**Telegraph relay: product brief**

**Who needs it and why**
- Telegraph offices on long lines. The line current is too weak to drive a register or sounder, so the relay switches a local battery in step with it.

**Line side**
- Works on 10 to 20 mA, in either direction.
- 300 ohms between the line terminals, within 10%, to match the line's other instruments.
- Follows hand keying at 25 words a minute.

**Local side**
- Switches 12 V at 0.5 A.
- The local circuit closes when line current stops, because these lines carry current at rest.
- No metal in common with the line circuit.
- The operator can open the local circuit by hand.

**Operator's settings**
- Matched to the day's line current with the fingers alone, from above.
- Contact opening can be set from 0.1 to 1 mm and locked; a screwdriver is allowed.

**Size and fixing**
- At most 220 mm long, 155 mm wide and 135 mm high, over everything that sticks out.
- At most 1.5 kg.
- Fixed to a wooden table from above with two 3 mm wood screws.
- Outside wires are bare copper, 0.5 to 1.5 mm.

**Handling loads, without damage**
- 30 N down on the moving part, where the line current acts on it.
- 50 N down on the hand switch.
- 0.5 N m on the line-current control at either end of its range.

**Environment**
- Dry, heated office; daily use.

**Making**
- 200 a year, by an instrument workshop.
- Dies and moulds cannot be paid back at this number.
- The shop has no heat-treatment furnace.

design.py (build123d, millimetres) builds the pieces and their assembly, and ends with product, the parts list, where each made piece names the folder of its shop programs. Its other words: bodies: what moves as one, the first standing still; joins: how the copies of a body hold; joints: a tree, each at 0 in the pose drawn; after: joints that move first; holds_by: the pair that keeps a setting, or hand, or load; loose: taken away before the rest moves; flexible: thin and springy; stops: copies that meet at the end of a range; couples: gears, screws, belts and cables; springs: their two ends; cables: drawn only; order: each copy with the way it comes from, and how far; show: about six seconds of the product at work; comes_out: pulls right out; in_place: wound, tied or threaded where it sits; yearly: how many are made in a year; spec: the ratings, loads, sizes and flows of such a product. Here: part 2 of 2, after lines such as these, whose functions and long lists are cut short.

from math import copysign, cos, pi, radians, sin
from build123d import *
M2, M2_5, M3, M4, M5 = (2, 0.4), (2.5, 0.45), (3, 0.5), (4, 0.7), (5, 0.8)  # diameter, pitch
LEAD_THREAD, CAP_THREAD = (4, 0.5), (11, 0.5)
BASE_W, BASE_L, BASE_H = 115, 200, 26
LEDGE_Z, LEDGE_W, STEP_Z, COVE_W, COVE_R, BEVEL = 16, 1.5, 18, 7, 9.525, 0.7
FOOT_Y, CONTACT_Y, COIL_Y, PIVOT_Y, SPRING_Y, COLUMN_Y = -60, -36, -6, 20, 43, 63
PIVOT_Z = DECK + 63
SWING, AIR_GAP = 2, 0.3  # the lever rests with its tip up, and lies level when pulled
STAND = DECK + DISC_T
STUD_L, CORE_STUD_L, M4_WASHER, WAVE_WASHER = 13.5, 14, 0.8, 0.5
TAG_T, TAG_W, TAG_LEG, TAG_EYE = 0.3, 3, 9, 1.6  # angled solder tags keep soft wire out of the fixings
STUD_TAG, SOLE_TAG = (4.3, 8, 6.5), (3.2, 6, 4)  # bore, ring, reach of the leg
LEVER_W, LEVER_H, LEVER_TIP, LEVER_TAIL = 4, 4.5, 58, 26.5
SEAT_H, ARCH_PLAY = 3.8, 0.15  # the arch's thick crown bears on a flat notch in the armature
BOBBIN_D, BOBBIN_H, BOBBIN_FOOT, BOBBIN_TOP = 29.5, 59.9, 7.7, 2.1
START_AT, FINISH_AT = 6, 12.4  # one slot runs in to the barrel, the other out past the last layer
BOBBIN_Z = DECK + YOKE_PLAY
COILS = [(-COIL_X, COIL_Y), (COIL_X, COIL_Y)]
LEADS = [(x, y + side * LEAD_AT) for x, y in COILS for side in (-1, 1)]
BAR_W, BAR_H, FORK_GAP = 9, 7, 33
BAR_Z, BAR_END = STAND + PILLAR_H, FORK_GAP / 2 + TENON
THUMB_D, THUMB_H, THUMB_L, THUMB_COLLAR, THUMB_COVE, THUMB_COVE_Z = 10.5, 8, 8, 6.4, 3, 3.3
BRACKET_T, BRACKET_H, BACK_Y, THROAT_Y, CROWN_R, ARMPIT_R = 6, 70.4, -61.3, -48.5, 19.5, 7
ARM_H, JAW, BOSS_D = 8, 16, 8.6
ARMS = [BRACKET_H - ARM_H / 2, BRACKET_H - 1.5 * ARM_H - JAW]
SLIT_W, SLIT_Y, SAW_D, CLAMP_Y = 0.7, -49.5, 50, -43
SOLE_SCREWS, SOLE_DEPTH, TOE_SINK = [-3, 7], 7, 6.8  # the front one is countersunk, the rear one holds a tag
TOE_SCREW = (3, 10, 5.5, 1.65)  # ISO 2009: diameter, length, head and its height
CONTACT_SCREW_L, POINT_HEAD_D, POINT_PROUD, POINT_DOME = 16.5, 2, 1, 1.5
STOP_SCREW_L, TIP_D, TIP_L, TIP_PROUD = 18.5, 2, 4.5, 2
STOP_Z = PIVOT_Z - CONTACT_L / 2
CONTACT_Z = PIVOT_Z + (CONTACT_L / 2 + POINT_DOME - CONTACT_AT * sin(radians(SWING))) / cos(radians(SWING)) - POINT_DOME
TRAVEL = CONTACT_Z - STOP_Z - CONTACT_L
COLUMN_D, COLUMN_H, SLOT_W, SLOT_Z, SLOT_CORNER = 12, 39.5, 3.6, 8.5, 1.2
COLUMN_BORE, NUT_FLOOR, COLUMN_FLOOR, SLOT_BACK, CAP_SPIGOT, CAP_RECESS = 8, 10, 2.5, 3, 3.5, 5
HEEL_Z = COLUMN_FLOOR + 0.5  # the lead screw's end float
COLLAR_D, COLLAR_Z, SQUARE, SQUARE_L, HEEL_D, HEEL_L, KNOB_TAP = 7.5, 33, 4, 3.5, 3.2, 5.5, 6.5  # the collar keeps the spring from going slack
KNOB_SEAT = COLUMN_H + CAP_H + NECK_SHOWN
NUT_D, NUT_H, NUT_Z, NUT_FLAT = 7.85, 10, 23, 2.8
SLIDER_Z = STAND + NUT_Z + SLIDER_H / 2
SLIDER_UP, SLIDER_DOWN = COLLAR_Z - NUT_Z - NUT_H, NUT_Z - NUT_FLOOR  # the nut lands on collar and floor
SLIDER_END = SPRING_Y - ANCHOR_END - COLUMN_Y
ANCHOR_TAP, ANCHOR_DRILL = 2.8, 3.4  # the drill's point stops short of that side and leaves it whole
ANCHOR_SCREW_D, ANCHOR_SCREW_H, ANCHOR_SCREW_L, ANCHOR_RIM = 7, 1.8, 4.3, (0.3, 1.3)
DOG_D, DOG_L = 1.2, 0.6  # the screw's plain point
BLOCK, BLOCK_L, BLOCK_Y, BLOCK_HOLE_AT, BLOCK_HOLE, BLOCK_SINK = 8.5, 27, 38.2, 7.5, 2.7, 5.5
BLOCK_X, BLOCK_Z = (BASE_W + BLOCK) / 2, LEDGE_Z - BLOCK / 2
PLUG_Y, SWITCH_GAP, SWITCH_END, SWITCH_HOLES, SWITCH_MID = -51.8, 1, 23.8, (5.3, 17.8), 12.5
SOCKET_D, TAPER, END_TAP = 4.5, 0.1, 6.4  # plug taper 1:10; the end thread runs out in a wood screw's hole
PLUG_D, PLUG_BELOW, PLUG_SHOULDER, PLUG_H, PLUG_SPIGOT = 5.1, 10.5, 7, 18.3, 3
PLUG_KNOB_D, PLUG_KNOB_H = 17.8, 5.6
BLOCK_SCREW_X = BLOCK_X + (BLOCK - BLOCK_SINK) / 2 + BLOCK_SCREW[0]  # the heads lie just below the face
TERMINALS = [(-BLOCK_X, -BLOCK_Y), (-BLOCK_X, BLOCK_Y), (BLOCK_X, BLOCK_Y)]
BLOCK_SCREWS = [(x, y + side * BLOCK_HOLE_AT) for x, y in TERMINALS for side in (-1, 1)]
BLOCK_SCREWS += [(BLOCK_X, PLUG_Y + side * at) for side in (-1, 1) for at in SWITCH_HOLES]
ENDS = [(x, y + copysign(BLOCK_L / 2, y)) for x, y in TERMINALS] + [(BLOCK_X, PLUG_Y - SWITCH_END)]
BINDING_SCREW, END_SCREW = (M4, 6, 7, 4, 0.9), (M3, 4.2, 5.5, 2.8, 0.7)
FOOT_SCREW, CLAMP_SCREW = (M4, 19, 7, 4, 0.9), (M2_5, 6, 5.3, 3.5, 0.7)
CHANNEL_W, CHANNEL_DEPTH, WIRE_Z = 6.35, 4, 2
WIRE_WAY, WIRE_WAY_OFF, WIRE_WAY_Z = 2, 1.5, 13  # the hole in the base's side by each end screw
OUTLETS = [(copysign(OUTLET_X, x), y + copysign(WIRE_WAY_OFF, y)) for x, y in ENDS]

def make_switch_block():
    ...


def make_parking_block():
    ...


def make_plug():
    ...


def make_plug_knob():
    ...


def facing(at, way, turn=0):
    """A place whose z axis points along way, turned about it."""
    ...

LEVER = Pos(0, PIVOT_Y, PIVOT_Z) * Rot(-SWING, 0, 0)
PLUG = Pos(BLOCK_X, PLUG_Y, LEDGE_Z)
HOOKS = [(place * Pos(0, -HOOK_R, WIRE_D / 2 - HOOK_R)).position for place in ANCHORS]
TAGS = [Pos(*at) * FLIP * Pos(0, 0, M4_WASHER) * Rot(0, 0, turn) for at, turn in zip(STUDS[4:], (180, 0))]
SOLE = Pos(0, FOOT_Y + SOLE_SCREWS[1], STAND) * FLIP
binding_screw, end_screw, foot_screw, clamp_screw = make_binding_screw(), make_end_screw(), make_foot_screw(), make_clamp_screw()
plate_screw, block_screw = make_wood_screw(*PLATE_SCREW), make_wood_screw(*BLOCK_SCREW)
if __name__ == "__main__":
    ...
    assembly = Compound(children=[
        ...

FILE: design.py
        Pos(BLOCK_X, PLUG_Y, BLOCK_Z) * make_switch_block(),  # Switch block-1
        Pos(BLOCK_X, PLUG_Y, BLOCK_Z) * make_parking_block(),  # Parking block-1
        *[facing((copysign(BLOCK_SCREW_X, x), y, BLOCK_Z), (x, 0, 0), 10) * block_screw for x, y in BLOCK_SCREWS],  # Block screw

        *[Pos(*xy, LEDGE_Z) * Rot(0, 0, turn) * binding_screw for xy, turn in zip(TERMINALS + [(BLOCK_X, PLUG_Y + SWITCH_MID)], (125, 10, 10, 20))],  # Binding screw
        *[facing((x, y, BLOCK_Z), (0, y, 0), 55) * end_screw for x, y in ENDS],  # End screw
        PLUG * make_plug(),  # Plug-1
        PLUG * Pos(0, 0, PLUG_H) * make_plug_knob(),  # Plug knob-1
    ])

BRASS, STEEL, LAMINATE = "brass C360", "free-cutting steel 11SMnPb30", "phenolic laminate"


def made(material, finish, *names, **words):
    return {name: {"folder": name.lower().replace(" ", "_"), "material": material, "finish": finish, "threads": THREADS.get(name, []), **words}
            for name in names}


def male(size, z0, z1):
    return {"male": True, "d": size[0], "pitch": size[1], "from": [0, 0, z0], "to": [0, 0, z1]}


def female(size, at, way, depth):
    return {"male": False, "d": size[0], "pitch": size[1], "from": at, "to": Vector(at) + Vector(way) * depth}


def copies(name, first, last):
    return [f"{name}-{n}" for n in range(first, last + 1)]


def put(what, way, travel):
    return {"put": what if isinstance(what, list) else [what], "from": way, "travel": travel}


def wire(*corners):
    """An insulated wire along straight runs, with a small bend at each corner."""
    through = []
    for start, end in zip(corners, corners[1:]):
        way = (Vector(end) - Vector(start)).normalized()
        through += [["frame", Vector(start) + way * bool(through), way], ["frame", Vector(end) - way * (end != corners[-1]), way]]
    return {"d": 0.9, "finish": "black rubber", "through": through}


def from_end_screw(n):
    x, y = OUTLETS[n]
    head = (copysign(BLOCK_X - 2, x), ENDS[n][1] + copysign(0.3, y), WIRE_WAY_Z - 1)
    return [head, (copysign(BASE_W / 2, x), y, WIRE_WAY_Z), (x, y, WIRE_WAY_Z), (x, y, WIRE_Z)]


def to_coil(n, radius):
    """Up through a lead bush, and along the slot in the bobbin's foot to the winding's end at that radius."""
    x, y = LEADS[n]
    end, top = COIL_Y + copysign(radius, y - COIL_Y), BOBBIN_Z + BOBBIN_FOOT
    return [(x, y, WIRE_Z), (x, y, top - 2), (x, end, top - 1.5), (x, end, top)]


def to_tag(place, tag, side=0):
    x, y, z = (place * Pos(side, tag[2], TAG_LEG - TAG_EYE)).position
    return [(x, y, WIRE_Z + 1), (x, y, z)]


START, FINISH = START_AT - 0.7, FINISH_AT + 0.4
X, LEFT, BACK, FRONT, Z, BELOW = (1, 0, 0), (-1, 0, 0), (0, 1, 0), (0, -1, 0), (0, 0, 1), (0, 0, -1)
LEVER_UP, LEVER_BACK = LEVER.z_axis.direction, LEVER.y_axis.direction
SCREWS = {"Binding screw": BINDING_SCREW, "End screw": END_SCREW, "Foot screw": FOOT_SCREW, "Clamp screw": CLAMP_SCREW,
          "Thumb screw": (M3, THUMB_L), "Anchor screw": (M2, ANCHOR_SCREW_L - DOG_L),
          "Contact screw": (M5, CONTACT_SCREW_L), "Stop screw": (M5, STOP_SCREW_L), "Core": (M4, CORE_STUD_L), "Pillar": (M4, STUD_L)}
THREADS = {
    **{name: [male(size, 0, -length)] for name, (size, length, *_) in SCREWS.items()},
    "Column": [male(M4, 0, -STUD_L), male(CAP_THREAD, COLUMN_H, COLUMN_H + CAP_SPIGOT)],
    "Cap": [female(CAP_THREAD, (0, 0, 0), Z, CAP_RECESS)],
    "Lead screw": [male(LEAD_THREAD, HEEL_Z + HEEL_L, COLLAR_Z), female(M2_5, (0, 0, KNOB_SEAT + SQUARE_L), BELOW, KNOB_TAP)],
    "Slider nut": [female(LEAD_THREAD, (0, 0, 0), Z, NUT_H)],
    "Slider arm": [female(M2, (0, SLIDER_END, 0), BACK, ANCHOR_TAP)],
    "Lever": [female(M2, (0, LEVER_TAIL, 0), FRONT, ANCHOR_TAP)],
    "Armature": [female(M2, (0, 0, 0), Z, SEAT_H)],
    "Cross bar": [female(M3, (side * BAR_END, 0, BAR_H / 2), (-side, 0, 0), THUMB_L) for side in (-1, 1)],
    "Bracket": [*[female(M5, (0, CONTACT_Y, z + ARM_H / 2), BELOW, ARM_H) for z in ARMS],
                *[female(M2_5, (0, CLAMP_Y, z), X, BRACKET_T / 2) for z in ARMS],
                *[female(M3, (0, FOOT_Y + y, 0), Z, SOLE_DEPTH) for y in SOLE_SCREWS]],
    "Terminal block": [female(M4, (0, 0, BLOCK / 2), BELOW, BLOCK), female(M3, (0, BLOCK_L / 2, 0), FRONT, END_TAP)],
    "Switch block": [female(M4, (0, SWITCH_MID, BLOCK / 2), BELOW, BLOCK)],
    "Parking block": [female(M3, (0, -SWITCH_END, 0), BACK, END_TAP)],
}

product = {
    "name": "Morse telegraph relay",
    "yearly": 200,
    "pieces": {
        **made("mahogany", "mahogany", "Base"),
        **made("brass C260", "brass", "Plate"),
        **made(BRASS, "brass", "Pillar", "Cross bar", "Cheek", "Thumb screw", "Lever", "Sleeve", "Foot", "Bracket", "Foot screw",
               "Knob", "Column", "Cap", "Tension knob", "Slider nut", "Slider arm", "Terminal block", "Switch block",
               "Parking block", "Binding screw", "End screw"),
        **made("steel DC01", "blackened steel", "Yoke"),
        **made("cold-heading steel C10C", "blackened steel", "Core", "Armature"),
        **made(STEEL, "blackened steel", "Contact screw", "Stop screw", "Clamp screw", "Anchor screw"),
        **made(STEEL, "steel", "Lead screw"),
        **made("tool steel O1", "steel", "Arbor"),
        **made("nickel silver", "nickel", "Plug"),
        **made("nickel silver", "nickel", "Anchor", set=True),
        **made("spring steel", "steel", "Spring"),
        **made("acetal (POM)", "black plastic", "Lead bush", "Plug knob"),
        **made("acetate", "#eadfc8 plastic", "Stop tip"),
        **made(LAMINATE, "black plastic", "Disc", "Foot disc", "Bush", "Steady pin"),
        **made(LAMINATE, "#c8743a plastic", "Bobbin"),
        "Coil cover": {"folder": "coil_cover", "material": "card", "finish": "#b7a6a6 card", "flexible": True},
        # Only the wire is bought; the maker winds it on the bobbin
        "Winding": {"bought": "enamelled copper wire 0.22 mm, 6400 turns, 154 ohm", "material": "copper", "finish": "copper", "grams": 118},
        "Contact": {"bought": "solid silver contact rivet AgNi10, flat head 2.5 x 1, shank 1.5 x 5.5", "material": "silver", "finish": "nickel", "grams": 0.15},
        "Point": {"bought": "solid silver contact rivet AgNi10, domed head 2 x 1, shank 1.2 x 2", "material": "silver", "finish": "nickel", "grams": 0.05},

        "Stud tag": {"bought": "angled solder tag M4, tinned brass", "material": "brass", "finish": "nickel"},
        "Sole tag": {"bought": "angled solder tag M3, tinned brass", "material": "brass", "finish": "nickel"},
        "Plate screw": {"bought": "WOOD 3x16", "finish": "blackened steel"},
        "Block screw": {"bought": "WOOD 2.5x20", "finish": "blackened steel"},
        "Sole screw": {"bought": "ISO7045 M3x12"},
        "Sole washer": {"bought": "DIN137 M3"},
        "Washer": {"bought": "ISO7089 M4"},
        "Spring washer": {"bought": "DIN137 M4"},
        "Nut": {"bought": "ISO4032 M4"},

        # These three screws and the column's cap are set in thread lacquer
        "Armature screw": {"bought": "slotted small-head screw DIN 920 M2x6", "material": "steel", "finish": "blackened steel",
                           "threads": [male(M2, 0, -6)]},
        "Toe screw": {"bought": "slotted countersunk screw ISO 2009 M3x10", "material": "steel", "finish": "blackened steel",
                      "threads": [male(M3, -TOE_SCREW[3], -10)]},
        "Knob screw": {"bought": "slotted countersunk screw ISO 2009 M2.5x10", "material": "steel", "finish": "blackened steel",
                       "threads": [male(M2_5, -1.5, -10)]},
    },
    "bodies": {
        "frame": ["Base-1"],
        "lever": ["Lever-1", "Sleeve-1", "Arbor-1", "Armature-1", "Armature screw-1", "Contact-1", "Anchor-1", "Anchor screw-1"],
        "contact screw": ["Contact screw-1", "Knob-1", "Point-1"],
        "stop screw": ["Stop screw-1", "Knob-2", "Stop tip-1"],
        "lead screw": ["Lead screw-1", "Tension knob-1", "Knob screw-1"],
        "slider": ["Slider nut-1", "Slider arm-1", "Anchor-2", "Anchor screw-2"],
        "plug": ["Plug-1", "Plug knob-1"],
    },
    "joins": [
        ["Winding-1", "Bobbin-1", "linked"], ["Winding-2", "Bobbin-2", "linked"],
        ["Coil cover-1", "Winding-1", "glue"], ["Coil cover-2", "Winding-2", "glue"],
        ["Bobbin-1", "Core-1", "glue"], ["Bobbin-2", "Core-2", "glue"], ["Stop tip-1", "Stop screw-1", "glue"],
        *[[pin, standard, "glue"] for pin, standard in zip(copies("Steady pin", 1, 4), ["Pillar-1"] * 2 + ["Column-1"] * 2)],
        ["Cross bar-1", "Pillar-1", "press"], ["Sleeve-1", "Lever-1", "press"], ["Arbor-1", "Sleeve-1", "press"],
        ["Knob-1", "Contact screw-1", "press"], ["Knob-2", "Stop screw-1", "press"], ["Plug knob-1", "Plug-1", "press"],  # on knurls
        ["Contact-1", "Lever-1", "solder"], ["Point-1", "Contact screw-1", "solder"],
        ["Slider arm-1", "Slider nut-1", "solder"],  # silver solder
    ],
    "joints": [
        # The lever's range is as its two screws are set here; with both backed off it runs from the poles to the upper arm
        {"name": "lever", "type": "hinge", "on": "frame", "moves": "lever", "at": [0, PIVOT_Y, PIVOT_Z], "axis": X, "range": [0, SWING]},
        {"name": "travel", "type": "screw", "on": "frame", "moves": "contact screw", "at": [0, CONTACT_Y, CONTACT_Z], "axis": Z,
         "pitch": M5[1], "range": [-TRAVEL * 360 / M5[1], 4900], "comes_out": True, "after": {"lever": SWING}, "holds_by": ["Bracket-1", "Contact screw-1"]},
        {"name": "air gap", "type": "screw", "on": "frame", "moves": "stop screw", "at": [0, CONTACT_Y, STOP_Z], "axis": Z,
         "pitch": M5[1], "range": [-5000, (TRAVEL - 0.05) * 360 / M5[1]], "comes_out": True, "holds_by": ["Bracket-1", "Stop screw-1"]},
        {"name": "tension", "type": "hinge", "on": "frame", "moves": "lead screw", "at": [0, COLUMN_Y, STAND], "axis": Z,
         "range": [-SLIDER_UP * 360 / LEAD_THREAD[1], SLIDER_DOWN * 360 / LEAD_THREAD[1]]},
        {"name": "slider", "type": "slide", "on": "frame", "moves": "slider", "at": [0, COLUMN_Y, SLIDER_Z], "axis": Z,
         "range": [-SLIDER_DOWN, SLIDER_UP]},
        {"name": "plug", "type": "slide", "on": "frame", "moves": "plug", "at": [BLOCK_X, PLUG_Y, LEDGE_Z], "axis": Z,
         "range": [0, 15], "loose": True},
    ],
    "stops": [
        {"joint": "lever", "at": 0, "between": ["Contact-1", "Point-1"]},
        {"joint": "lever", "at": SWING, "between": ["Contact-1", "Stop tip-1"]},
        {"joint": "slider", "at": SLIDER_UP, "between": ["Slider nut-1", "Lead screw-1"]},
        {"joint": "slider", "at": -SLIDER_DOWN, "between": ["Slider nut-1", "Column-1"]},
    ],
    "couples": [{"follows": "slider", "drive": "tension", "ratio": -LEAD_THREAD[1] / 360, "between": ["Slider nut-1", "Lead screw-1"]}],
    "springs": [{"copy": "Spring-1", "from": ["slider", HOOKS[1]], "to": ["lever", HOOKS[0]]}],
    # The wires are waxed into the channels
    # Their ends are soldered to the tags, and to the windings in the bobbins' slots, where shellac pots the joints
    "cables": [
        # Line: front left terminal, both coils in series with opposite poles, rear left terminal
        wire(*from_end_screw(0), (*COILS[0], WIRE_Z), *to_coil(0, START)),
        wire(*to_coil(1, FINISH)[::-1], (*COILS[0], WIRE_Z + 1), (*COILS[1], WIRE_Z + 1), *to_coil(2, FINISH)),
        wire(*from_end_screw(1), (0, PIVOT_Y, WIRE_Z), (*COILS[1], WIRE_Z), *to_coil(3, START)),
        # Local circuit: rear right terminal, pillar (and column and spring), lever, contact screw, bracket, plug switch;
        # varnish is kept off the threads, seats and clamping faces along it
        wire(*from_end_screw(2), (4, PIVOT_Y + 3, WIRE_Z + 1), *to_tag(TAGS[0], STUD_TAG, -0.6)),
        wire(*to_tag(TAGS[0], STUD_TAG, 0.6)[::-1], *to_tag(TAGS[1], STUD_TAG)),
        wire(*from_end_screw(3), (8, FOOT_Y - 3, WIRE_Z), *to_tag(SOLE, SOLE_TAG)),
    ],
    # Volts and watts are the coils'; the contacts switch 12 V, 0.5 A from a battery outside
    "spec": {"size": [None, BASE_L, 122], "grams": 1300, "volts": 4.5, "watts": 0.07,
             "work": [{"drive": "tension", "by": "finger", "out": "slider", "travel": SLIDER_UP + SLIDER_DOWN, "newtons": 1.5},
                      {"drive": "lever", "by": "motor", "out": "lever", "travel": SWING, "rated": 11}],
             "loads": [{"joint": "tension", "newton_metres": 0.5},
                       {"on": "Armature-1", "newtons": 30, "way": BELOW, "at": [0, COIL_Y, PIVOT_Z]},
                       {"on": "Plug knob-1", "newtons": 50, "way": BELOW, "at": [BLOCK_X, PLUG_Y, LEDGE_Z + PLUG_H + PLUG_KNOB_H]}]},
    "order": [
        {"put": ["Base-1"]},
        *[{"group": f"coil {n}", "steps": [
            {"put": [f"Bobbin-{n}"]}, put(f"Core-{n}", Z, 75), {"put": [f"Winding-{n}"], "in_place": "wound"},
            {"put": [f"Coil cover-{n}"], "in_place": "wound"}]} for n in (1, 2)],
        {"group": "slider", "steps": [
            {"put": ["Slider nut-1"]}, put("Slider arm-1", FRONT, 10), put("Anchor-2", BELOW, 10), put("Anchor screw-2", FRONT, 5),
            put("Lead screw-1", Z, 35)]},
        {"group": "column", "steps": [
            {"put": ["Column-1"]}, put(copies("Steady pin", 3, 4), BELOW, 5), put("@slider", Z, 45), put("Cap-1", Z, 20),
            put("Tension knob-1", Z, 10), put("Knob screw-1", Z, 15)]},
        {"group": "pillar", "steps": [{"put": ["Pillar-1"]}, put("Cross bar-1", Z, 10), put(copies("Steady pin", 1, 2), BELOW, 5)]},
        {"group": "lever", "steps": [
            {"put": ["Lever-1"]}, put("Contact-1", LEVER_UP, 10), put("Sleeve-1", X, 20), put("Arbor-1", X, 35),
            put("Armature-1", -LEVER_UP, 10), put("Armature screw-1", LEVER_UP, 10),
            put("Anchor-1", LEVER_UP, 10), put("Anchor screw-1", LEVER_BACK, 5)]},
        {"group": "stop screw", "steps": [{"put": ["Stop screw-1"]}, put("Knob-2", BELOW, 10), put("Stop tip-1", Z, 10)]},
        {"group": "contact screw", "steps": [{"put": ["Contact screw-1"]}, put("Point-1", BELOW, 5), put("Knob-1", Z, 10)]},
        {"group": "bracket", "steps": [
            {"put": ["Bracket-1"]}, put("@stop screw", BELOW, 15), put("Foot-1", BELOW, 10), put("Toe screw-1", BELOW, 15),
            *[put(f"Sole {name}-1", BELOW, 15) for name in ("tag", "washer", "screw")], put(copies("Bush", 3, 4), Z, 8)]},
        {"group": "movement", "steps": [
            {"put": ["Plate-1"]}, put(copies("Lead bush", 1, 4), Z, 5),
            put("Yoke-1", Z, 10), put("@coil 1", Z, 20), put("@coil 2", Z, 20),
            put(copies("Disc", 1, 2), Z, 10), put("@pillar", Z, 20), put("@column", Z, 20),
            put("Foot disc-1", Z, 10), put("@bracket", Z, 15), put(copies("Foot screw", 1, 2), Z, 22), put(copies("Bush", 1, 2), BELOW, 15),
            *[put(copies(name, 1, count), BELOW, 10) for name, count in (("Washer", 6), ("Stud tag", 2), ("Spring washer", 6), ("Nut", 6))],
            put("@lever", X, 60), put("Cheek-1", LEFT, 10), put("Cheek-2", X, 10), put("Thumb screw-1", LEFT, 12), put("Thumb screw-2", X, 12),
            put("@contact screw", Z, 15), put(copies("Clamp screw", 1, 2), LEFT, 10), put("Spring-1", LEFT, 10)]},
        put("@movement", Z, 20), put(copies("Plate screw", 1, 4), Z, 20),
        put(copies("Terminal block", 1, 2), LEFT, 10), put(["Terminal block-3", "Switch block-1", "Parking block-1"], X, 10),
        put(copies("Block screw", 1, 4), LEFT, 25), put(copies("Block screw", 5, 10), X, 25),
        put(["End screw-1", "End screw-4"], FRONT, 6), put(copies("End screw", 2, 3), BACK, 6), put(copies("Binding screw", 1, 4), Z, 10),
        {"group": "plug", "steps": [{"put": ["Plug-1"]}, put("Plug knob-1", Z, 10)]}, put("@plug", Z, 15),
    ],
    "show": [
        {"move": {"tension": 540}, "seconds": 1.5},
        *[{"move": {"lever": angle}, "seconds": seconds} for hold in (0.15, 0.15, 0.5, 0.15)
          for angle, seconds in ((SWING, 0.12), (SWING, hold), (0, 0.12), (0, 0.2))],
        {"move": {"plug": 15}, "seconds": 0.7}, {"move": {"plug": 0}, "seconds": 0.7},
    ],
}
